**Hand-over note: clamping cylinder for a fixture builder**

The customer builds clamping fixtures for assembly lines. They need a single-acting, short-stroke air cylinder that pushes a clamp shut and lets go by itself when the air is cut. They will take 3,000 a year.

**Work**
- Stroke 10 mm. Push 2.9 kN at 6 bar, calculated after any return force. The supply varies from 1 to 10 bar.
- It also lifts up to 148 kg upright at 100 mm/s. The work has its own guide; allow 50 N of stray side load at the rod's end.
- Nothing heavy on the return, but at least 70 N at the rod when fully in, before friction. The clamp should open within 0.5 s.

**Room**
- At most 105 x 110 mm across and 75 mm long overall with the rod in. At most 1.4 kg.

**Must fit**
- Four screws on a 72 mm square (ISO 15552, size 80): M8 right through, or M10 from either end.
- M10 female thread in the rod, which fitters must be able to hold with a spanner.
- One G1/8 air fitting, in the middle of one side, 8.5 mm from the rear face.
- Their magnetic position switches, which slide into size 8 T-slots or size 10 round slots. They want a choice of sides.

**Surroundings**
- Indoors, dusty, some condensation, -20 to 80 °C. Air is filtered to ISO 8573-1 class 7:4:4.
- The plant bans copper alloys and PTFE.

**Cost and shop**
- Works cost should stay under €35.
- We are a small machine shop. Our lathes have no face-grooving tool, and assembly is by hand.

The designer's answer:

**Push, and what fits between four screws**

The push sets the bore. At 6 bar a 63 mm bore gives 0.6 x π/4 x 63² = 1,870 N, which is too little. An 80 mm bore gives 3,016 N and leaves room for a return force. A 100 mm bore would run into the mounting holes: their centres lie 50.9 mm from the axis, and an 8.5 mm hole reaches in to 46.7 mm. So the bore is 80 mm. At 10 bar the air pushes with 5,027 N, and that sizes everything that holds the cylinder shut.

For the barrel I compare a tube between two heads on tie rods with a one-piece body. Tie rods want the same corners as the customer's screws, and the switches would need rails of their own. A one-piece body milled from bar would need eight slots cut in every piece. The €35 aim decides for an aluminium 6063 extrusion: the die forms the slots, and we saw, bore, drill and tap.

The section is 92 mm square, which leaves 3 mm outside the 14 mm counterbores. Six T-slots lie on three sides. Two round slots flank a rib on the fourth side, and the rib rises to 54 mm from the axis for the port. Behind a T-slot the pressurised wall thins to about 2.95 mm, where the bore opens to 81 mm for the rear cover. At 10 bar its hoop stress is 1 x 40.5/2.95 = 14 MPa.

**Getting a spring into 75 mm**

The rod must come back without air, so a compression spring surrounds it. It has 2.6 mm wire, 38.6 mm mean diameter, 2.5 active coils and a rate of 3.24 N/mm. From 53.7 mm free it works at 27.5 mm with the rod in and at 17.5 mm with it out, giving 3.24 x 26.2 = 85 N and 3.24 x 36.2 = 117 N. The net push is 3,016 - 117 = 2,899 N. Wire stress at full stroke is 8 x 117 x 38.6/(π x 2.6³) = 654 MPa before the curvature correction.

Placed simply between cap and piston, that spring would make the cylinder too long. I sink it 10 mm into the cap and 6.5 mm into the piston. Without those recesses the overall length would be 66 + 16.5 = 82.5 mm. The lathes can't cut a deep groove in a face, so the cap's channel is milled. It is 5.25 mm wide, enough for a 5 mm cutter.

**Closing both ends**

A circlip holds each cover, so no screws compete for the corners. The front mouth is 77.2 mm, and the piston goes in from the rear, where the seat is 81 mm. The cap centres on a 72 mm land in the body.

At the end of an unloaded stroke the front circlip takes the whole 5,027 N. Its groove offers π/4 x (80² - 77.2²) = 346 mm², about 332 mm² after the ring's gap, so it sees 15 MPa. The rear cover is pushed by 10 bar over 81 mm, or 5,153 N. Its groove sees 12 MPa, and the 3 mm of metal behind it shears at 5,153/(π x 84.5 x 3) = 6.5 MPa.

Both covers are turned from aluminium 6061 and anodised. Steel would be stiffer, but the rear cover alone is about 51 cm³: 137 g in aluminium and 399 g in steel. With the front cap in steel too, the cylinder would go from about 1.1 kg to 1.5 kg, over the limit.

**One piston, two guides**

A piston stacked from discs would take a plain seal easily, but each disc is another turned part. For the cost aim I use one piece of 6061, 79.4 mm across and 18 mm long, with three rim grooves. From the front they hold a slit ferrite-rubber magnet, a bought polyurethane U-cup with its lips toward the air, and a slit acetal guide ring.

The ring goes last to stand far from the bush in the cap. Their middles are 28.4 mm apart with the rod in and 18.4 mm with it out. With 50 N at the end of the extended rod, 29 mm ahead of the bush's middle, the ring carries 50 x 29/18.4 = 79 N and the bush 129 N. In the front groove the ring would be only 7.6 mm from the bush and carry 191 N. The bush is acetal too, since bronze and PTFE are banned. Its pressure is 129/(20 x 10) = 0.6 MPa.

The rod is 20 mm stainless 303, for the condensation. Its spigot sits in the piston's 9 mm web, and an M10 screw clamps the web against the rod's shoulder. The rod's two threaded holes are blind, with 5 mm of solid metal between them, so air can't leak through it. Flats 16 mm across take the spanner.

A moulded polyurethane cushion snaps into each piston face. Its pads stand 1 mm proud and set the 10 mm stroke. At 10 bar the front pads carry 4,910/970 = 5 MPa. Gaps between the pads let air reach the whole piston at rest. A moulded wiper keeps dust off the bush.

**Air past the rear cover**

The customer's fitting lies over the rear cover, behind the air space. A straight drilling would end at the cover's rim. I stop the port at a flat floor 10.8 mm deep, about 1 mm above the circlip groove, and drill a 3 mm duct forward from it at 28°. The duct opens into a ring of space round the cover's 72 mm boss. At 100 mm/s the piston sweeps 0.5 litres a second, so air in the duct moves at about 71 m/s.

The spring chamber must breathe. If it breathed round the cap it would draw in dust, so an O-ring seals the cap and a small vent in the rib carries a press-in mesh filter. One hose feeds the cylinder from an outside 3/2 valve. There are no cables inside; switch leads run along the slots.

**Putting it together**

The vent filter goes in first. The cap gets its bush, wiper and O-ring, goes in from the front, and is held by its circlip. The spring drops in from the rear. The piston is dressed, screwed to the rod at 12 N m with thread locker, and pushed in rod first. The seal enters heel first over 30° lead-ins, so its lips fold. The rear cover is then pressed down against the spring and its circlip fitted. For service the load must be propped, the supply shut off, any trapped air bled and the cover or cap held down before either circlip comes out, because the spring stays loaded.

**Check against the note**

- **Stroke:** met, 10 mm between cushions; they give slightly under load.
- **Push:** met to the nearest 0.1 kN, with 2,899 N at 6 bar. Seal drag, estimated at 15 N, comes off this. At 1 bar, 503 - 117 = 386 N remains.
- **148 kg upright:** missed over the full supply range. At 6 bar the force is enough, since 1,452 N is half the push. The supply must hold at least (1,452 + 117)/503 = 3.1 bar, so at the low end of its range the load stays down. A load already up would sink onto any hand beneath, so lifting needs a pilot-operated check valve at the port, free of copper alloys and PTFE, with its own pilot hose and a bleed for service. That valve has still to be chosen, and its pilot pressure worked out against up to 10 bar trapped behind the piston. Clamps go without it, since they must let go when the air is cut. At 1 bar the lift would take 1,569/0.1 = 15,690 mm², a 141 mm bore that has no room: can the buyer keep the lifting supply far enough above 3.1 bar to open the check valve too and move the load? Speed is to be tested, once the back-pressure ahead of the piston is worked out: at 100 mm/s air leaves the vent filter's seven 0.6 mm holes at about 240 m/s, so the vent may need widening. At 10 bar 3,458 N of push is left over, and the outside 3/2 valve can't hold the load to 100 mm/s; a throttle set to that speed must be added. The load then brings 0.74 J to the cushion. Slowing it further would miss the speed asked, so the cushions must be tested with 148 kg at 100 mm/s and 10 bar. If they fail they must be thickened, and the body lengthened to keep the stroke.
- **Return:** met, 85 N with the rod in. Opening time is to be tested; I estimate 0.3 s, because the vent throttles it.
- **Side load:** met, 0.6 MPa on acetal that takes about 10. At a friction coefficient of 0.3 it costs 0.3 x 208 = 62 N of the spring's 117 N. Larger side loads could stop the spring returning the rod.
- **Size:** met, 92 x 100 mm and 66 mm long with the rod in.
- **Mass:** met, 0.84 kg of aluminium and 0.22 kg of other parts make about 1.06 kg against 1.4 kg; specified at 1,250 g.
- **Mounting:** met, with a limit. An M8 head bears on only 41 mm², so M8 screws get 10 N m, about 6 kN each. The M10 threads suit heavier clamping.
- **Rod thread, spanner and port:** met, M10, 16 mm flats, and G1/8 at 8.5 mm from the rear.
- **Switches:** slots are on all four sides; switching is to be tested.
- **Temperature, dust and condensation:** to be tested. Class 4 air may have a dew point of 3 °C, so its water can freeze in the duct at -20 °C: can the buyer dry it to class 2? Fine dust passes the vent filter's holes as drawn, so it needs a finer mesh over more area. Circlips of merely blackened steel and a return spring of bare steel could rust. A circlip that breaks lets 5 kN throw its cover out, so all three are zinc-flake coated, without PTFE in the topcoat, at slightly more cost.
- **Copper alloys and PTFE:** met, none used.
- **Cost:** not costed; it must be totalled against the €35 before release. The extruded body, one-piece piston and bought seals serve it.

The thinnest metal in the body is about 1 mm, between the port's floor and the rear circlip groove. It holds the supply pressure, but only over a patch about 1.6 x 6.7 mm. Between that groove and a T-slot about 1.2 mm remains, which lies behind the cover's O-ring and holds no pressure.

The model below has no check valve or throttle. Those two, the vent's back-pressure, the buyer's answer on supply and the cushion test hold up release for lifting.

design.py (build123d, millimetres) builds the pieces and their assembly, and ends with product, the parts list, where each made piece names the folder of its shop programs. Its other words: bodies: what moves as one, the first standing still; joins: how the copies of a body hold; joints: a tree, each at 0 in the pose drawn; stops: copies that meet at the end of a range; springs: their two ends; order: each copy with the way it comes from, and how far; show: about six seconds of the product at work; yearly: how many are made in a year; spec: the ratings, loads, sizes and flows of such a product; drives: what moves each axis; tools: tool points with their payload.

FILE: design.py
"""Single-acting short-stroke air cylinder: bore 80, stroke 10, female rod thread, cushions and a switch magnet.

Every piece is built about its own Z axis. A size that ends in _AT is a depth behind the body's front face.
"""
from math import cos, pi, radians, sin, sqrt, tan

from build123d import *


BORE = 80
STROKE = 10
RATED_BAR, MOST_BAR = 6, 10
LEAD = 0.5  # lead-in chamfer
BREAK = 0.3  # broken edge
SEAL_ANGLE = 30  # lead-in that a seal passes
POINT = 140  # drill point

# Threads: M10, and G1/8 to ISO 228
M10, M10_PITCH, M10_CORE = 10, 1.5, 8.5
G18, G18_PITCH, G18_CORE = 9.728, 0.907, 8.8
TAP_LEAD = 1.5  # pitches, of the body's bottoming taps (form E)

# Extruded profile
SQUARE, CORNER_R, LENGTH = 92, 3, 58
RIB_TOP, RIB_W, RIB_LEAN = 54, 15, 10
SHOULDER_R, NOTCH_SPAN = 50, 60
TEE_SPAN, TEE_MOUTH, TEE_W, TEE_LIP, TEE_DEPTH = 33, 5.2, 6.4, 1.6, 4.7  # for size 8 T-slot switches
ROUND_ANGLE, ROUND_MOUTH, ROUND_W, ROUND_NECK, ROUND_DEPTH = 21, 3.1, 3.9, 2.3, 5.2  # for size 10 round-slot switches
DIE_R = 0.25  # corners of the extrusion die

# Mounting holes, ISO 15552 size 80, counterbored and tapped at both ends: M10 screws from either end, or M8 screws right through.
# An M8 head bears on 41 mm2 and is tightened to 10 N m with thread locker: 155 MPa, and 25 kN of clamp from the four.
HOLE_PITCH, CBORE_D, CBORE_DEPTH = 72, 14, 9
MOUNT_THREAD = 17  # full thread
MOUNT_TAPPED = MOUNT_THREAD + TAP_LEAD * M10_PITCH

# Circlips and their grooves, to the DIN 472 pattern. Each gap is wider than the ring must close to pass its bore.
CLIP_T, CLIP_SLOT, CLIP_WIDTH, CLIP_LUG = 2.5, 2.65, 7, 8.7
FRONT_CLIP_GAP, CLIP_LUG_ANGLE, CLIP_HOLE, CLIP_HOLE_IN, CLIP_HOLE_ANGLE = 9.5, 37.5, 3, 4, 25
MOUTH_D, FRONT_CLIP_AT = 77.2, 5.5
MOUTH_CONE = BREAK / tan(radians(SEAL_ANGLE))  # leads the cap's O-ring in
FRONT_GROOVE_D = 80
SEAT_D, REAR_GROOVE_D, REAR_CLIP_AT, REAR_CLIP_GAP = 81, 84.5, 52.5, 13
END_PLAY = 0.15  # lets each circlip spring home; the return spring then holds cap and cover against them

# Front cap
BOSS_D, BOSS_EDGE_R, BOSS_ROOT_R, BOSS_SUNK = 56.4, 2, 1, 0.5
FLANGE_AT = FRONT_CLIP_AT + CLIP_T
FLANGE_T, FLANGE_PLAY = 1.5, 0.2
CAP_RING_D, SMALL_CORD, STEP_D, STEP_L = 74, 1.5, 74.7, 1.9  # the O-ring lies on a step between flange and land, squeezed by a sixth
LAND_D, LAND_L, PILOT_PLAY = 72, 1.8, 0.1  # the land centres the cap
STEP_AT = FLANGE_AT + FLANGE_T
PILOT_AT = STEP_AT + STEP_L
LAND_AT = PILOT_AT + END_PLAY
BORE_AT = LAND_AT + LAND_L
CAP_END_AT, HUB_END_AT = 14, 16  # the hub enters the piston's recess at full stroke
CAP_L = HUB_END_AT - BOSS_SUNK
HUB_D, SPRING_SEAT_D, CAP_FLOOR = 32, 42.5, 3.5  # spring channel; 3 of wall is left round the wiper's groove
WIPER_MOUTH_D = 23
WIPER_GROOVE_D, WIPER_GROOVE_IN, WIPER_GROOVE_W = 26, 1.5, 3
WEB_D = 21  # between wiper and bush

# Rod, its wiper and its bush
ROD_D, ROD_OUT, ROD_CHAMFER = 20, 8, 0.4
FLATS, FLATS_L = 16, 7
ROD_CSK_D, ROD_RECESS_D, ROD_RECESS_L = 12.2, 10.4, 2
ROD_THREAD, ROD_DRILL = 17, 20  # depths at both ends
SPIGOT_D, SPIGOT_PLAY, SPIGOT_SHORT = 14, 0.04, 0.2
WIPER_H, WIPER_COLLAR, WIPER_LIP_D = 4.6, 3.7, 21
WIPER_BITE, WIPER_CLEAR, WIPER_LAND = 0.2, 0.4, 0.3
BUSH_D, BUSH_L, BUSH_PRESS, BUSH_PLAY = 23, 10, 0.1, 0.18  # pressing it in leaves 0.08 of the play
BARB_D, BARB_L, BARB_LEAD, BARB_GROOVE_D, BARB_GROOVE_W = 23.6, 1.8, 1, 24, 2  # holds the bush when cold has taken its press

# Piston, in one piece: grooves for magnet, seal and guide ring from front to rear, all
PISTON_D, PISTON_L, PISTON_WEB, RIDGE = 79.4, 18, 9, 1.5
MAGNET_D, MAGNET_BORE, MAGNET_T, MAGNET_SLIT, MAGNET_GROOVE_W = 78, 70, 3, 1, 3.1
SEAL_BORE, SEAL_H, SEAL_GROOVE_W = 70, 4.25, 4.5  # pneumatic U-cup 80 x 70; the groove's wall backs its whole heel
SEAL_BASE, SEAL_LIP, SEAL_BITE, SEAL_HEEL_CLEAR = 1.5, 0.8, 0.4, 0.4
GUIDE_D, GUIDE_BORE, GUIDE_W, GUIDE_SLIT, GUIDE_GROOVE_W = BORE - 0.1, 76, 4, 2, 4.2  # last on the piston, as far from the bush as it can be
MAGNET_GROOVE_IN = RIDGE
GUIDE_GROOVE_IN = PISTON_L - RIDGE - GUIDE_GROOVE_W
SEAL_GROOVE_IN = GUIDE_GROOVE_IN - RIDGE - SEAL_GROOVE_W
RIM_GROOVES = [(MAGNET_BORE, MAGNET_GROOVE_IN, MAGNET_GROOVE_W), (SEAL_BORE, SEAL_GROOVE_IN, SEAL_GROOVE_W), (GUIDE_BORE, GUIDE_GROOVE_IN, GUIDE_GROOVE_W)]
CUSHION_D, CUSHION_BORE, CUSHION_BASE, CUSHION_PRESS = 62, 46, 2.5, 0.3
BEAD_D, BEAD_H, BEAD_GROOVE_D, BEAD_GROOVE_W = 63.2, 0.9, 63.6, 1
PAD_H, PAD_COUNT, PAD_GAP, PAD_DRAFT = 1, 8, 5, 10
SPRING_RECESS_L = PISTON_L - CUSHION_BASE - PISTON_WEB
SMALL_GROOVE_D, SMALL_GROOVE_IN, SMALL_GROOVE_W = 16.4, 10, 2  # for the spigot's O-ring
SCREW_L, WASHER_D, WASHER_BORE, WASHER_T = 16, 20, 10.5, 2
HEAD_D, HEAD_H, HEAD_RIM, HEAD_TOP_D, SOCKET_AF, SOCKET_DEPTH = 17.5, 5.5, 0.8, 7.5, 6, 3.3
PISTON_AT = CAP_END_AT + STROKE + PAD_H
WEB_AT = PISTON_AT + SPRING_RECESS_L
SHOULDER_L = ROD_OUT + WEB_AT
ROD_L = SHOULDER_L + PISTON_WEB - SPIGOT_SHORT

# Return spring, 3.2 N/mm: 85 N with the rod in, 117 N with it out
SPRING_WIRE, SPRING_D, SPRING_COILS, SPRING_FREE = 2.6, 41.2, 2.5, 53.7
SPRING_AT = BOSS_SUNK + CAP_FLOOR
SPRING_FITTED = WEB_AT - SPRING_AT
SPRING_OUT_N = 117  # at full stroke

STOP_D, STOP_H = 72, 2  # the rear cushion lands on this boss; the air comes in round it
COVER_AT = PISTON_AT + PISTON_L + PAD_H + STOP_H
SEAT_AT = COVER_AT - END_PLAY
REAR_GROOVE_AT = REAR_CLIP_AT + CLIP_T - CLIP_SLOT
COVER_RIM = REAR_CLIP_AT - COVER_AT
COVER_L = LENGTH - BOSS_SUNK - COVER_AT
COVER_PLAY = 0.1
SEAT_CONE = (SEAT_D - BORE) / 2 / tan(radians(SEAL_ANGLE))
COVER_CONE = (SEAT_D - COVER_PLAY - BORE) / 2 / tan(radians(SEAL_ANGLE))
COVER_RECESS_D, COVER_RECESS_L = 22, 3.5
BIG_RING_D, BIG_CORD, BIG_GROOVE_D, BIG_GROOVE_IN, BIG_GROOVE_W = 77, 2, 77.7, 2.2, 2.7

# Supply port and vent
PORT_AT, VENT_AT, VENT_D = 49.5, 14.5, 3.2
PORT_THREAD, PORT_DRILL = 8, 10.8  # full thread for an ISO 1179 stud (ISO 16030 asks 7.4); the flat floor clears the circlip's groove
PORT_TAPPED = PORT_THREAD + TAP_LEAD * G18_PITCH
DUCT_D, DUCT_ANGLE, DUCT_OFFSET, DUCT_L = 3, 28, 3.3, 5  # from the port's floor to the chamber, drilled through the port's mouth
VENT_SEAT, VENT_CORE_D, VENT_CORE_L, VENT_DUCT_D = 6, 2.8, 6.6, 2
FILTER_H, FILTER_WALL, FILTER_HOLE, FILTER_PRESS = 3, 0.25, 0.6, 0.04


def point_height(d):
    return d / 2 / tan(radians(POINT / 2))


def polar(radius, angle):
    """A place at an angle from straight up."""
    return radius * sin(radians(angle)), radius * cos(radians(angle))


def section(outline):
    """Half section through the Z axis, from (radius, z) corners."""
    with BuildSketch(Plane.XZ) as half:
        with BuildLine():
            Polyline(*outline, close=True)
        make_face()
    return half.sketch


def ring_section(inner_d, outer_d, z0, z1):
    return section([(inner_d / 2, z0), (outer_d / 2, z0), (outer_d / 2, z1), (inner_d / 2, z1)])


def circle_at(part, d, z):
    return [e for e in part.edges().filter_by(GeomType.CIRCLE) if abs(e.radius - d / 2) < 0.01 and abs(e.arc_center.Z - z) < 0.01]


def tapped_hole(major, core, thread, drilled):
    """Corners of a blind tapped hole below z = 0, from the thread's end to the drill's point."""
    return [(major / 2, -thread), (core / 2, -thread), (core / 2, -drilled), (0, -drilled - point_height(core))]


def round_slot():
    """A round switch slot that opens toward +X, with its mouth at the origin."""
    centre = ROUND_W / 2 - ROUND_DEPTH
    with BuildSketch() as slot:
        with BuildLine():
            Polyline((centre, ROUND_W / 2), (-ROUND_NECK, ROUND_W / 2), (-ROUND_NECK, ROUND_MOUTH / 2), (1, ROUND_MOUTH / 2), (1, 0))
            mirror(about=Plane.XZ)
            ThreePointArc((centre, ROUND_W / 2), (-ROUND_DEPTH, 0), (centre, -ROUND_W / 2))
        make_face()
    return slot.sketch


def profile():
    """The extrusion's outside: square, port rib on round shoulders, and eight switch slots."""
    half = SQUARE / 2
    foot = RIB_W / 2 + (RIB_TOP - half) * tan(radians(RIB_LEAN))
    slot = round_slot()
    with BuildSketch() as shoulders:
        Circle(SHOULDER_R)
        Rectangle(NOTCH_SPAN, RIB_TOP, align=(Align.CENTER, Align.MIN), mode=Mode.INTERSECT)
    with BuildSketch() as outside:
        RectangleRounded(SQUARE, SQUARE, CORNER_R)
        Polygon((-NOTCH_SPAN / 2, half), (0, half - NOTCH_SPAN / 2), (NOTCH_SPAN / 2, half), align=None, mode=Mode.SUBTRACT)
        add(shoulders.sketch)
        Polygon((-foot, half), (foot, half), (RIB_W / 2, RIB_TOP), (-RIB_W / 2, RIB_TOP), align=None)
        with PolarLocations(half, 3, start_angle=180, angular_range=270):
            with Locations((0, -TEE_SPAN / 2), (0, TEE_SPAN / 2)):
                Rectangle(2 * TEE_LIP, TEE_MOUTH, mode=Mode.SUBTRACT)
                with Locations((-(TEE_LIP + TEE_DEPTH) / 2, 0)):
                    Rectangle(TEE_DEPTH - TEE_LIP, TEE_W, mode=Mode.SUBTRACT)
        fillet([v for v in outside.vertices() if min(abs(v.X), abs(v.Y)) < TEE_SPAN and v.Y < TEE_SPAN], DIE_R)
        with PolarLocations(SHOULDER_R, 2, start_angle=90 - ROUND_ANGLE, angular_range=4 * ROUND_ANGLE):
            add(slot, mode=Mode.SUBTRACT)
        fillet([v for v in outside.vertices() if abs(sqrt(v.X**2 + v.Y**2) - SHOULDER_R) < 0.01], DIE_R)
        fillet([v for v in outside.vertices() if abs(v.Y - RIB_TOP) < 0.01 or abs(abs(v.X) - NOTCH_SPAN / 2) < 0.01], DIE_R)
    return outside.sketch


MOUNT_HOLES = [(x * HOLE_PITCH / 2, y * HOLE_PITCH / 2) for x, y in ((-1, -1), (1, -1), (1, 1), (-1, 1))]
DUCT_START = (0, RIB_TOP - PORT_DRILL, DUCT_OFFSET - PORT_AT)
DUCT_WAY = (0, -cos(radians(DUCT_ANGLE)), sin(radians(DUCT_ANGLE)))
VENT_DEPTH = RIB_TOP - BORE / 2 + 1


def circlip_groove(groove_d, bore_d, z, way, lead):
    """From its loaded flank at z inward; the other flank leads the seals on into the bore."""
    flank = z + way * CLIP_SLOT
    end = flank + way * lead / tan(radians(SEAL_ANGLE))
    return section([(0, z), (groove_d / 2, z), (groove_d / 2, flank), (bore_d / 2 + lead, flank), (bore_d / 2, end), (0, end)])


def make_body():
    """Front face on z = 0, port rib toward +Y."""
    outside = profile()
    barrel = section([(0, 0), (MOUTH_D / 2 + BREAK, 0), (MOUTH_D / 2, -MOUTH_CONE), (MOUTH_D / 2, -LAND_AT), (LAND_D / 2 + BREAK, -LAND_AT),
                      (LAND_D / 2, -LAND_AT - BREAK), (LAND_D / 2, -BORE_AT), (BORE / 2, -BORE_AT), (BORE / 2, -SEAT_AT),
                      (SEAT_D / 2, -SEAT_AT - SEAT_CONE), (SEAT_D / 2, SEAT_CONE - LENGTH), (SEAT_D / 2 + LEAD, -LENGTH), (0, -LENGTH)])
    front_groove = circlip_groove(FRONT_GROOVE_D, MOUTH_D, -FRONT_CLIP_AT, -1, BREAK)
    rear_groove = circlip_groove(REAR_GROOVE_D, SEAT_D, -REAR_GROOVE_AT - CLIP_SLOT, 1, LEAD)
    with BuildPart() as port:
        Cylinder(G18_CORE / 2, PORT_DRILL, align=(Align.CENTER, Align.CENTER, Align.MAX))
        Cylinder(G18 / 2, PORT_TAPPED, align=(Align.CENTER, Align.CENTER, Align.MAX))
    with BuildPart() as vent:
        revolve(section([(0, 0), (VENT_D / 2, 0), (VENT_D / 2, -VENT_SEAT), (VENT_CORE_D / 2, -VENT_SEAT), (VENT_CORE_D / 2, -VENT_CORE_L),
                         (VENT_DUCT_D / 2, -VENT_CORE_L), (VENT_DUCT_D / 2, -VENT_DEPTH), (0, -VENT_DEPTH)]), Axis.Z)
    with BuildPart() as body:
        extrude(outside, amount=LENGTH, dir=(0, 0, -1))
        for room in (barrel, front_groove, rear_groove):
            revolve(room, Axis.Z, mode=Mode.SUBTRACT)
        with Locations(Plane.XY, Plane((0, 0, -LENGTH), z_dir=(0, 0, -1))):
            with Locations(*MOUNT_HOLES):
                CounterBoreHole(M10 / 2, CBORE_D / 2, CBORE_DEPTH, CBORE_DEPTH + MOUNT_TAPPED)
        with Locations(*MOUNT_HOLES):
            Hole(M10_CORE / 2)
        with Locations(Plane((0, RIB_TOP, -PORT_AT), z_dir=(0, 1, 0))):
            add(port.part, mode=Mode.SUBTRACT)
        with Locations(Plane((0, RIB_TOP, -VENT_AT), z_dir=(0, 1, 0))):
            add(vent.part, mode=Mode.SUBTRACT)
        with Locations(Plane(DUCT_START, z_dir=DUCT_WAY)):
            Cylinder(DUCT_D / 2, 2 * DUCT_L, mode=Mode.SUBTRACT)
    return body.part


def make_front_cap():
    """Boss face on z = 0."""
    flange, step, shoulder, back = (BOSS_SUNK - depth for depth in (FLANGE_AT, STEP_AT, PILOT_AT, CAP_END_AT))
    rim, pilot = (MOUTH_D - FLANGE_PLAY) / 2, (LAND_D - PILOT_PLAY) / 2
    groove_end = -WIPER_GROOVE_IN - WIPER_GROOVE_W
    with BuildPart() as cap:
        revolve(section([(WIPER_MOUTH_D / 2 + LEAD, 0), (BOSS_D / 2, 0), (BOSS_D / 2, flange), (rim, flange), (rim, step), (STEP_D / 2, step),
                         (STEP_D / 2, shoulder), (pilot, shoulder), (pilot, back), (HUB_D / 2, back), (HUB_D / 2, -CAP_L), (BUSH_D / 2, -CAP_L),
                         (BUSH_D / 2, BUSH_L - CAP_L), (WEB_D / 2, BUSH_L - CAP_L), (WEB_D / 2, groove_end), (WIPER_MOUTH_D / 2, groove_end),
                         (WIPER_MOUTH_D / 2, -LEAD)]), Axis.Z)
        revolve(ring_section(WEB_D, WIPER_GROOVE_D, groove_end, -WIPER_GROOVE_IN), Axis.Z, mode=Mode.SUBTRACT)
        revolve(ring_section(WEB_D, BARB_GROOVE_D, BUSH_L - CAP_L - BARB_GROOVE_W, BUSH_L - CAP_L), Axis.Z, mode=Mode.SUBTRACT)
        revolve(ring_section(HUB_D, SPRING_SEAT_D, -CAP_L, -CAP_FLOOR), Axis.Z, mode=Mode.SUBTRACT)
        fillet(circle_at(cap, BOSS_D, 0), BOSS_EDGE_R)
        fillet(circle_at(cap, BOSS_D, flange), BOSS_ROOT_R)
        chamfer(circle_at(cap, 2 * pilot, back) + circle_at(cap, SPRING_SEAT_D, back) + circle_at(cap, HUB_D, -CAP_L) + circle_at(cap, BUSH_D, -CAP_L), LEAD)
        chamfer(circle_at(cap, STEP_D, shoulder), BREAK)
    return cap.part


def make_rear_cover():
    """The rim's inner face on z = 0, the cushion's stop toward +Z."""
    rim = (SEAT_D - COVER_PLAY) / 2
    with BuildPart() as cover:
        revolve(section([(0, -COVER_RECESS_L), (COVER_RECESS_D / 2, -COVER_RECESS_L), (COVER_RECESS_D / 2, STOP_H), (STOP_D / 2, STOP_H), (STOP_D / 2, 0),
                         (BORE / 2, 0), (rim, -COVER_CONE), (rim, -COVER_RIM), (BOSS_D / 2, -COVER_RIM), (BOSS_D / 2, -COVER_L), (0, -COVER_L)]), Axis.Z)
        revolve(ring_section(BIG_GROOVE_D, SEAT_D, -BIG_GROOVE_IN - BIG_GROOVE_W, -BIG_GROOVE_IN), Axis.Z, mode=Mode.SUBTRACT)
        fillet(circle_at(cover, BOSS_D, -COVER_RIM), BOSS_ROOT_R)
        chamfer(circle_at(cover, BOSS_D, -COVER_L) + circle_at(cover, COVER_RECESS_D, STOP_H) + circle_at(cover, STOP_D, STOP_H), LEAD)
    return cover.part


def make_piston_rod():
    """Working end on z = 0."""
    spigot = (SPIGOT_D - SPIGOT_PLAY) / 2
    hole = tapped_hole(M10, M10_CORE, ROD_THREAD, ROD_DRILL)
    with BuildPart() as rod:
        revolve(section([(0, 0), (ROD_D / 2, 0), (ROD_D / 2, -SHOULDER_L), (spigot, -SHOULDER_L), (spigot, -ROD_L), (0, -ROD_L)]), Axis.Z)
        chamfer(circle_at(rod, ROD_D, 0), ROD_CHAMFER)
        chamfer(circle_at(rod, 2 * spigot, -ROD_L), LEAD)
        chamfer(circle_at(rod, ROD_D, -SHOULDER_L), BREAK)
        revolve(section([(0, 0), (ROD_CSK_D / 2, 0), (ROD_RECESS_D / 2, (ROD_RECESS_D - ROD_CSK_D) / 2), (ROD_RECESS_D / 2, -ROD_RECESS_L),
                         (M10 / 2, -ROD_RECESS_L), *hole]), Axis.Z, mode=Mode.SUBTRACT)
        revolve(section([(r, -ROD_L - z) for r, z in [(0, 0), (M10 / 2, 0), *hole]]), Axis.Z, mode=Mode.SUBTRACT)
        with BuildSketch():
            Rectangle(2 * ROD_D, 2 * ROD_D)
            Rectangle(2 * ROD_D, FLATS, mode=Mode.SUBTRACT)
        extrude(amount=-FLATS_L, mode=Mode.SUBTRACT)
    return rod.part


def make_piston():
    """Front face on z = 0. The front recess seats the spring and the rod's shoulder; the washer bears on the floor of the rear one."""
    front_seat, rear_seat = -CUSHION_BASE, CUSHION_BASE - PISTON_L
    with BuildPart() as piston:
        revolve(section([(SPIGOT_D / 2, -SPRING_RECESS_L), (SPRING_SEAT_D / 2, -SPRING_RECESS_L), (SPRING_SEAT_D / 2, front_seat), (CUSHION_D / 2, front_seat),
                         (CUSHION_D / 2, 0), (PISTON_D / 2, 0), (PISTON_D / 2, -PISTON_L), (CUSHION_D / 2, -PISTON_L), (CUSHION_D / 2, rear_seat),
                         (SPIGOT_D / 2, rear_seat)]), Axis.Z)
        for floor_d, depth, width in RIM_GROOVES:
            revolve(ring_section(floor_d, BORE, -depth - width, -depth), Axis.Z, mode=Mode.SUBTRACT)
        for z in (front_seat, rear_seat - BEAD_GROOVE_W):
            revolve(ring_section(0, BEAD_GROOVE_D, z, z + BEAD_GROOVE_W), Axis.Z, mode=Mode.SUBTRACT)
        revolve(ring_section(0, SMALL_GROOVE_D, -SMALL_GROOVE_IN - SMALL_GROOVE_W, -SMALL_GROOVE_IN), Axis.Z, mode=Mode.SUBTRACT)
        chamfer([e for d in (PISTON_D, CUSHION_D) for z in (0, -PISTON_L) for e in circle_at(piston, d, z)], LEAD)
        chamfer(circle_at(piston, SPRING_SEAT_D, front_seat) + circle_at(piston, SPIGOT_D, -SPRING_RECESS_L), LEAD)
    return piston.part


def make_piston_seal():
    """Drawn free, heel on z = 0 and lips toward the air: the bore and the groove's floor bend them in, for about 15 N of greased drag."""
    floor, heel, edge = SEAL_BORE / 2, BORE / 2 - SEAL_HEEL_CLEAR, SEAL_H - BREAK
    inner, outer = floor - SEAL_BITE, BORE / 2 + SEAL_BITE
    with BuildPart() as seal:
        revolve(section([(floor, 0), (heel, 0), (heel, SEAL_BASE), (outer, edge), (outer - BREAK, SEAL_H), (outer - SEAL_LIP, SEAL_H),
                         (heel - SEAL_LIP, SEAL_BASE), (floor + SEAL_LIP, SEAL_BASE), (inner + SEAL_LIP, SEAL_H), (inner + BREAK, SEAL_H),
                         (inner, edge), (floor, SEAL_BASE)]), Axis.Z)
        fillet(circle_at(seal, 2 * (heel - SEAL_LIP), SEAL_BASE) + circle_at(seal, 2 * (floor + SEAL_LIP), SEAL_BASE), SEAL_LIP)
    return seal.part


def make_cushion():
    """Drawn free: its bead snaps into the piston's recess, which grips it. Air reaches the piston's middle through the gaps between its pads."""
    top, lean = CUSHION_BASE + PAD_H, PAD_H * tan(radians(PAD_DRAFT))
    with BuildPart() as cushion:
        revolve(section([(CUSHION_BORE / 2, 0), (BEAD_D / 2, 0), (BEAD_D / 2, BEAD_H), ((CUSHION_D + CUSHION_PRESS) / 2, BEAD_H),
                         (CUSHION_D / 2, CUSHION_BASE), (CUSHION_D / 2 - lean, top), (CUSHION_BORE / 2 + lean, top)]), Axis.Z)
        with BuildSketch(Plane.XY.offset(CUSHION_BASE)):
            with PolarLocations(CUSHION_D / 2, PAD_COUNT):
                Rectangle(CUSHION_D / 2, PAD_GAP)
        extrude(amount=PAD_H, taper=-PAD_DRAFT, mode=Mode.SUBTRACT)
    return cushion.part


def make_guide_ring():
    """Middle on z = 0. The slit lets it open over the piston, passes air to the seal and takes up its growth when warm."""
    with BuildPart() as ring:
        with BuildSketch():
            Circle(GUIDE_D / 2)
            Circle(GUIDE_BORE / 2, mode=Mode.SUBTRACT)
            Rectangle(GUIDE_SLIT, BORE, align=(Align.CENTER, Align.MIN), mode=Mode.SUBTRACT)
        extrude(amount=GUIDE_W / 2, both=True)
        chamfer(circle_at(ring, GUIDE_D, GUIDE_W / 2) + circle_at(ring, GUIDE_D, -GUIDE_W / 2), BREAK)
    return ring.part


def make_wiper():
    """Drawn free, heel on z = 0: the lip bites on the rod."""
    heel, lip = ROD_D / 2 + WIPER_CLEAR, ROD_D / 2 - WIPER_BITE
    with BuildPart() as wiper:
        revolve(section([(heel, 0), (WIPER_GROOVE_D / 2, 0), (WIPER_GROOVE_D / 2, WIPER_GROOVE_W), (WIPER_MOUTH_D / 2, WIPER_GROOVE_W),
                         (WIPER_MOUTH_D / 2, WIPER_COLLAR), (WIPER_LIP_D / 2 + WIPER_LAND, WIPER_COLLAR), (WIPER_LIP_D / 2, WIPER_H),
                         (lip, WIPER_H), (lip, WIPER_H - WIPER_LAND), (heel, WIPER_GROOVE_W - WIPER_LAND)]), Axis.Z)
    return wiper.part


def make_guide_bush():
    """Barbed end on z = 0."""
    inside, outside = (ROD_D + BUSH_PLAY) / 2, (BUSH_D + BUSH_PRESS) / 2
    with BuildPart() as bush:
        revolve(section([(inside, 0), (BARB_D / 2 - LEAD, 0), (BARB_D / 2, -BARB_LEAD), (BARB_D / 2, -BARB_L), (outside, -BARB_L),
                         (outside, -BUSH_L), (inside, -BUSH_L)]), Axis.Z)
        chamfer(circle_at(bush, 2 * inside, -BUSH_L), LEAD)
    return bush.part


def make_return_spring():
    with BuildPart() as spring:
        revolve(ring_section(SPRING_D - 2 * SPRING_WIRE, SPRING_D, 0, SPRING_FITTED), Axis.Z)
    return spring.part


def circlip(groove_d, gap):
    """Sprung into its groove, gap toward -Y."""
    outer = groove_d / 2
    with BuildSketch() as lugs:
        Polygon((0, 0), polar(groove_d, 180 + CLIP_LUG_ANGLE), polar(groove_d, 180 - CLIP_LUG_ANGLE), align=None)
        Circle(outer - CLIP_LUG, mode=Mode.SUBTRACT)
    with BuildPart() as clip:
        with BuildSketch():
            Circle(groove_d)
            Circle(outer - CLIP_WIDTH, mode=Mode.SUBTRACT)
            add(lugs.sketch)
            Circle(outer, mode=Mode.INTERSECT)
            Rectangle(gap, groove_d, align=(Align.CENTER, Align.MAX), mode=Mode.SUBTRACT)
            with Locations(*[polar(outer - CLIP_HOLE_IN, 180 + side * CLIP_HOLE_ANGLE) for side in (-1, 1)]):
                Circle(CLIP_HOLE / 2, mode=Mode.SUBTRACT)
        extrude(amount=CLIP_T)
    return clip.part


def make_front_circlip():
    return circlip(FRONT_GROOVE_D, FRONT_CLIP_GAP)


def make_rear_circlip():
    return circlip(REAR_GROOVE_D, REAR_CLIP_GAP)


def make_ring_magnet():
    """Middle on z = 0. It is slit, and springs back into its groove."""
    with BuildPart() as magnet:
        with BuildSketch():
            Circle(MAGNET_D / 2)
            Circle(MAGNET_BORE / 2, mode=Mode.SUBTRACT)
            Rectangle(MAGNET_SLIT, BORE, align=(Align.CENTER, Align.MAX), mode=Mode.SUBTRACT)
        extrude(amount=MAGNET_T / 2, both=True)
    return magnet.part


def o_ring(bore, cord):
    with BuildPart() as ring:
        Torus((bore + cord) / 2, cord / 2)
    return ring.part


def make_cap_o_ring():
    return o_ring(CAP_RING_D, SMALL_CORD)


def make_cover_o_ring():
    return o_ring(BIG_RING_D, BIG_CORD)


def make_spigot_o_ring():
    return o_ring(SPIGOT_D, SMALL_CORD)


def make_piston_washer():
    with BuildPart() as washer:
        revolve(ring_section(WASHER_BORE, WASHER_D, 0, WASHER_T), Axis.Z)
    return washer.part


def make_piston_screw():
    with BuildPart() as screw:
        with BuildSketch(Plane.XZ):
            with BuildLine():
                Polyline((HEAD_TOP_D / 2, HEAD_H), (0, HEAD_H), (0, -SCREW_L), (M10 / 2 - LEAD, -SCREW_L), (M10 / 2, LEAD - SCREW_L), (M10 / 2, 0),
                         (HEAD_D / 2, 0), (HEAD_D / 2, HEAD_RIM))
                RadiusArc((HEAD_D / 2, HEAD_RIM), (HEAD_TOP_D / 2, HEAD_H), -M10)
            make_face()
        revolve(axis=Axis.Z)
        with BuildSketch(Plane.XY.offset(HEAD_H)):
            RegularPolygon(SOCKET_AF / 2, 6, major_radius=False)
        extrude(amount=-SOCKET_DEPTH, mode=Mode.SUBTRACT)
    return screw.part


def make_vent_filter():
    """A cup of mesh, floor on z = 0."""
    with BuildPart() as cup:
        Cylinder((VENT_D + FILTER_PRESS) / 2, FILTER_H, align=(Align.CENTER, Align.CENTER, Align.MIN))
        revolve(ring_section(0, VENT_D - 2 * FILTER_WALL, FILTER_WALL, FILTER_H), Axis.Z, mode=Mode.SUBTRACT)
        with BuildSketch():
            Circle(FILTER_HOLE / 2)
            with PolarLocations(1.2 * FILTER_HOLE, 6):
                Circle(FILTER_HOLE / 2)
        extrude(amount=FILTER_WALL, mode=Mode.SUBTRACT)
    return cup.part


AXIS_Z = SQUARE / 2
FRONT, REAR, UP = [0, -1, 0], [0, 1, 0], [0, 0, 1]


def forward(depth):
    """On the axis, with the piece's +Z toward the front."""
    return Location((0, depth, AXIS_Z), (90, 0, 0))


def backward(depth):
    return Location((0, depth, AXIS_Z), (-90, 0, 0))


if __name__ == "__main__":
    cushion = make_cushion()
    assembly = Compound(children=[
        forward(0) * make_body(),  # Body-1
        forward(BOSS_SUNK) * make_front_cap(),  # Front cap-1
        forward(STEP_AT + STEP_L / 2) * make_cap_o_ring(),  # Cap O-ring-1
        forward(FLANGE_AT) * make_front_circlip(),  # Front circlip-1
        forward(BOSS_SUNK + WIPER_GROOVE_IN + WIPER_GROOVE_W) * make_wiper(),  # Wiper-1
        forward(HUB_END_AT - BUSH_L) * make_guide_bush(),  # Guide bush-1
        backward(SPRING_AT) * make_return_spring(),  # Return spring-1
        forward(COVER_AT) * make_rear_cover(),  # Rear cover-1
        forward(COVER_AT + BIG_GROOVE_IN + BIG_GROOVE_W / 2) * make_cover_o_ring(),  # Cover O-ring-1
        forward(REAR_CLIP_AT + CLIP_T) * make_rear_circlip(),  # Rear circlip-1
        Location((0, VENT_AT, AXIS_Z + RIB_TOP - VENT_SEAT)) * make_vent_filter(),  # Vent filter-1
        forward(-ROD_OUT) * make_piston_rod(),  # Piston rod-1
        forward(PISTON_AT) * make_piston(),  # Piston-1
        forward(PISTON_AT + CUSHION_BASE) * cushion,  # Cushion-1
        backward(PISTON_AT + PISTON_L - CUSHION_BASE) * cushion,  # Cushion-2
        forward(PISTON_AT + MAGNET_GROOVE_IN + MAGNET_GROOVE_W / 2) * make_ring_magnet(),  # Ring magnet-1
        backward(PISTON_AT + SEAL_GROOVE_IN) * make_piston_seal(),  # Piston seal-1
        forward(PISTON_AT + GUIDE_GROOVE_IN + GUIDE_GROOVE_W / 2) * make_guide_ring(),  # Guide ring-1
        backward(PISTON_AT + SMALL_GROOVE_IN + SMALL_GROOVE_W / 2) * make_spigot_o_ring(),  # Spigot O-ring-1
        backward(WEB_AT + PISTON_WEB) * make_piston_washer(),  # Piston washer-1
        backward(WEB_AT + PISTON_WEB + WASHER_T) * make_piston_screw(),  # Piston screw-1
    ])

NEWTONS_A_BAR = pi * BORE**2 / 40
THRUST = round(RATED_BAR * NEWTONS_A_BAR - SPRING_OUT_N)
PEAK_THRUST = round(MOST_BAR * NEWTONS_A_BAR - SPRING_OUT_N)
ROD_END = [0, -ROD_OUT, AXIS_Z]

product = {
    "name": "Short-stroke pneumatic cylinder 80 x 10, single-acting",
    "yearly": 3000,
    "pieces": {
        "Body": {"folder": "body", "material": "aluminium 6063-T6", "finish": "anodised aluminium"},
        "Front cap": {"folder": "front_cap", "material": "aluminium 6061-T6", "finish": "anodised aluminium"},
        "Rear cover": {"folder": "rear_cover", "material": "aluminium 6061-T6", "finish": "anodised aluminium"},
        "Piston rod": {"folder": "piston_rod", "material": "stainless steel 303", "finish": "stainless steel"},
        "Piston": {"folder": "piston", "material": "aluminium 6061-T6", "finish": "aluminium"},
        "Cushion": {"folder": "cushion", "material": "TPU", "finish": "blue plastic"},
        "Wiper": {"folder": "wiper", "material": "TPU", "finish": "black plastic"},
        "Guide ring": {"folder": "guide_ring", "material": "acetal (POM)", "finish": "white plastic"},
        "Guide bush": {"folder": "guide_bush", "material": "acetal (POM)", "finish": "white plastic"},
        "Return spring": {"folder": "return_spring", "material": "spring steel", "finish": "zinc steel"},  # zinc-flake coated, no PTFE in the topcoat
        "Front circlip": {"bought": "bore circlip DIN 472 77 x 2.5, groove 80 x 2.65, zinc-flake coated without PTFE", "material": "spring steel", "finish": "zinc steel", "grams": 32},
        "Rear circlip": {"bought": "bore circlip DIN 472 81 x 2.5, groove 84.5 x 2.65, zinc-flake coated without PTFE", "material": "spring steel", "finish": "zinc steel", "grams": 34},
        "Piston seal": {"bought": "pneumatic piston seal 80 x 70 x 4.25, polyurethane u-cup, 16 bar", "material": "TPU", "finish": "blue plastic", "grams": 3.3},
        "Ring magnet": {"bought": "slit piston magnet ring 78 x 70 x 3, magnetised along", "material": "ferrite bonded in rubber NBR", "finish": "dark grey plastic", "grams": 10},
        "Cap O-ring": {"bought": "ORING 74x1.5", "material": "rubber NBR"},
        "Cover O-ring": {"bought": "ORING 77x2", "material": "rubber NBR"},
        "Spigot O-ring": {"bought": "ORING 14x1.5", "material": "rubber NBR"},
        "Piston washer": {"bought": "ISO7089 M10"},
        "Piston screw": {"bought": "ISO7380 M10x16"},
        "Vent filter": {"bought": "press-in mesh filter cup 3.2 x 3", "material": "stainless steel 304", "finish": "stainless steel"},
    },
    "bodies": {
        "barrel": ["Body-1"],
        "piston": ["Piston rod-1", "Piston-1", "Cushion-1", "Cushion-2", "Ring magnet-1", "Piston seal-1", "Guide ring-1", "Spigot O-ring-1",
                   "Piston washer-1", "Piston screw-1"],
    },
    "joins": [
        ["Front circlip-1", "Body-1", "snap"],
        ["Rear circlip-1", "Body-1", "snap"],
        ["Vent filter-1", "Body-1", "press"],
        ["Guide bush-1", "Front cap-1", "press"],
        ["Guide bush-1", "Front cap-1", "snap"],
        ["Wiper-1", "Front cap-1", "snap"],
        ["Cushion-1", "Piston-1", "snap"],
        ["Cushion-2", "Piston-1", "snap"],
        ["Ring magnet-1", "Piston-1", "snap"],
        ["Guide ring-1", "Piston-1", "snap"],
        ["Piston screw-1", "Piston rod-1", "glue"],  # medium-strength thread locker; tightened to 12 N m
    ],
    # The rod slides under air and spring; nothing keeps it from turning.
    "joints": [{"name": "rod", "type": "turn-slide", "on": "barrel", "moves": "piston", "at": [0, PISTON_AT, AXIS_Z], "axis": FRONT, "range": [0, STROKE]}],
    "stops": [
        {"joint": "rod.slide", "at": 0, "between": ["Cushion-2", "Rear cover-1"]},
        {"joint": "rod.slide", "at": STROKE, "between": ["Cushion-1", "Front cap-1"]},
    ],
    "springs": [{"copy": "Return spring-1", "from": ["barrel", [0, SPRING_AT, AXIS_Z]], "to": ["piston", [0, SPRING_AT + SPRING_FITTED, AXIS_Z]]}],
    # Supply: air at 1 to 10 bar from an outside 3/2 valve, through the G1/8 port and the duct to the piston's rear face.
    # Exhausting the port is the stop: the spring returns the rod. There are no electric parts; switches are accessories for the slots.
    # Air drives the rod out only: rated is at 6 bar, peak at 10 bar, and the spring brings it back with 85 to 117 N
    "drives": [{"joint": "rod.slide", "by": ["Body-1", "Piston-1"], "rated": THRUST, "peak": PEAK_THRUST, "speed": 100, "brake": False}],
    "tools": [{"on": "Piston rod-1", "at": ROD_END, "payload_kg": 148}],  # half the thrust, along the rod only; the work has a guide of its own
    "order": [
        {"put": ["Body-1"]},
        {"put": ["Vent filter-1"], "from": UP, "travel": 10},
        {"group": "cap", "steps": [
            {"put": ["Front cap-1"]},
            {"put": ["Guide bush-1"], "from": REAR, "travel": 15},
            {"put": ["Wiper-1"], "from": FRONT, "travel": 10},
            {"put": ["Cap O-ring-1"], "from": REAR, "travel": 10},
        ]},
        {"put": ["@cap"], "from": FRONT, "travel": 20},
        {"put": ["Front circlip-1"], "from": FRONT, "travel": 15},
        {"put": ["Return spring-1"], "from": REAR, "travel": 60},
        {"group": "piston", "steps": [
            {"put": ["Piston-1"]},
            {"put": ["Spigot O-ring-1"], "from": REAR, "travel": 10},
            {"put": ["Piston seal-1"], "from": REAR, "travel": 15},
            {"put": ["Guide ring-1"], "from": REAR, "travel": 10},
            {"put": ["Ring magnet-1"], "from": FRONT, "travel": 10},
            {"put": ["Cushion-1"], "from": FRONT, "travel": 10},
            {"put": ["Cushion-2"], "from": REAR, "travel": 10},
            {"put": ["Piston rod-1"], "from": FRONT, "travel": 20},
            {"put": ["Piston washer-1"], "from": REAR, "travel": 10},
            {"put": ["Piston screw-1"], "from": REAR, "travel": 25},
        ]},
        {"put": ["@piston"], "from": REAR, "travel": 70},  # the seal goes heel first, so the lead-ins fold its lip
        {"group": "cover", "steps": [
            {"put": ["Rear cover-1"]},
            {"put": ["Cover O-ring-1"], "from": FRONT, "travel": 10},
        ]},
        {"put": ["@cover"], "from": REAR, "travel": 20},
        {"put": ["Rear circlip-1"], "from": REAR, "travel": 10},  # while the cover is held down against the spring
    ],
    "show": [
        {"move": {"rod.slide": STROKE}, "seconds": 0.6},
        {"move": {"rod.slide": STROKE}, "seconds": 0.8},
        {"move": {"rod.slide": 0}, "seconds": 1},
        {"move": {"rod.turn": 180}, "seconds": 1.2},  # the rod is turned by its flats to line up the work
        {"move": {"rod.slide": STROKE}, "seconds": 0.6},
        {"move": {"rod.slide": STROKE}, "seconds": 0.8},
        {"move": {"rod.slide": 0}, "seconds": 1},
    ],
    "spec": {
        "size": [SQUARE, LENGTH + ROD_OUT, AXIS_Z + RIB_TOP],
        "grams": 1250,
        "work": [{"drive": "rod.slide", "by": "fluid", "out": "rod.slide", "travel": STROKE, "newtons": THRUST, "rated": round(RATED_BAR * NEWTONS_A_BAR)}],
        "loads": [{"in": "Body-1", "bar": MOST_BAR}, {"on": "Piston rod-1", "newtons": PEAK_THRUST, "way": REAR, "at": ROD_END}],
        "flows": [  # each passage has one mouth and ends blind in its chamber
            {"of": "air", "bar": MOST_BAR, "in": [0, PORT_AT, AXIS_Z + RIB_TOP - 2], "out": [0, COVER_AT + COVER_RECESS_L / 2, AXIS_Z + WASHER_D / 2], "bore": DUCT_D},
            {"of": "air", "bar": 0, "in": [0, CAP_END_AT + 5, AXIS_Z + BORE / 2 - 5], "out": [0, VENT_AT, AXIS_Z + RIB_TOP - 1]},
        ],
        "mates": [["Body-1", "G1/8"], ["Body-1", "holes 72"], ["Piston rod-1", "M10"]],
    },
}
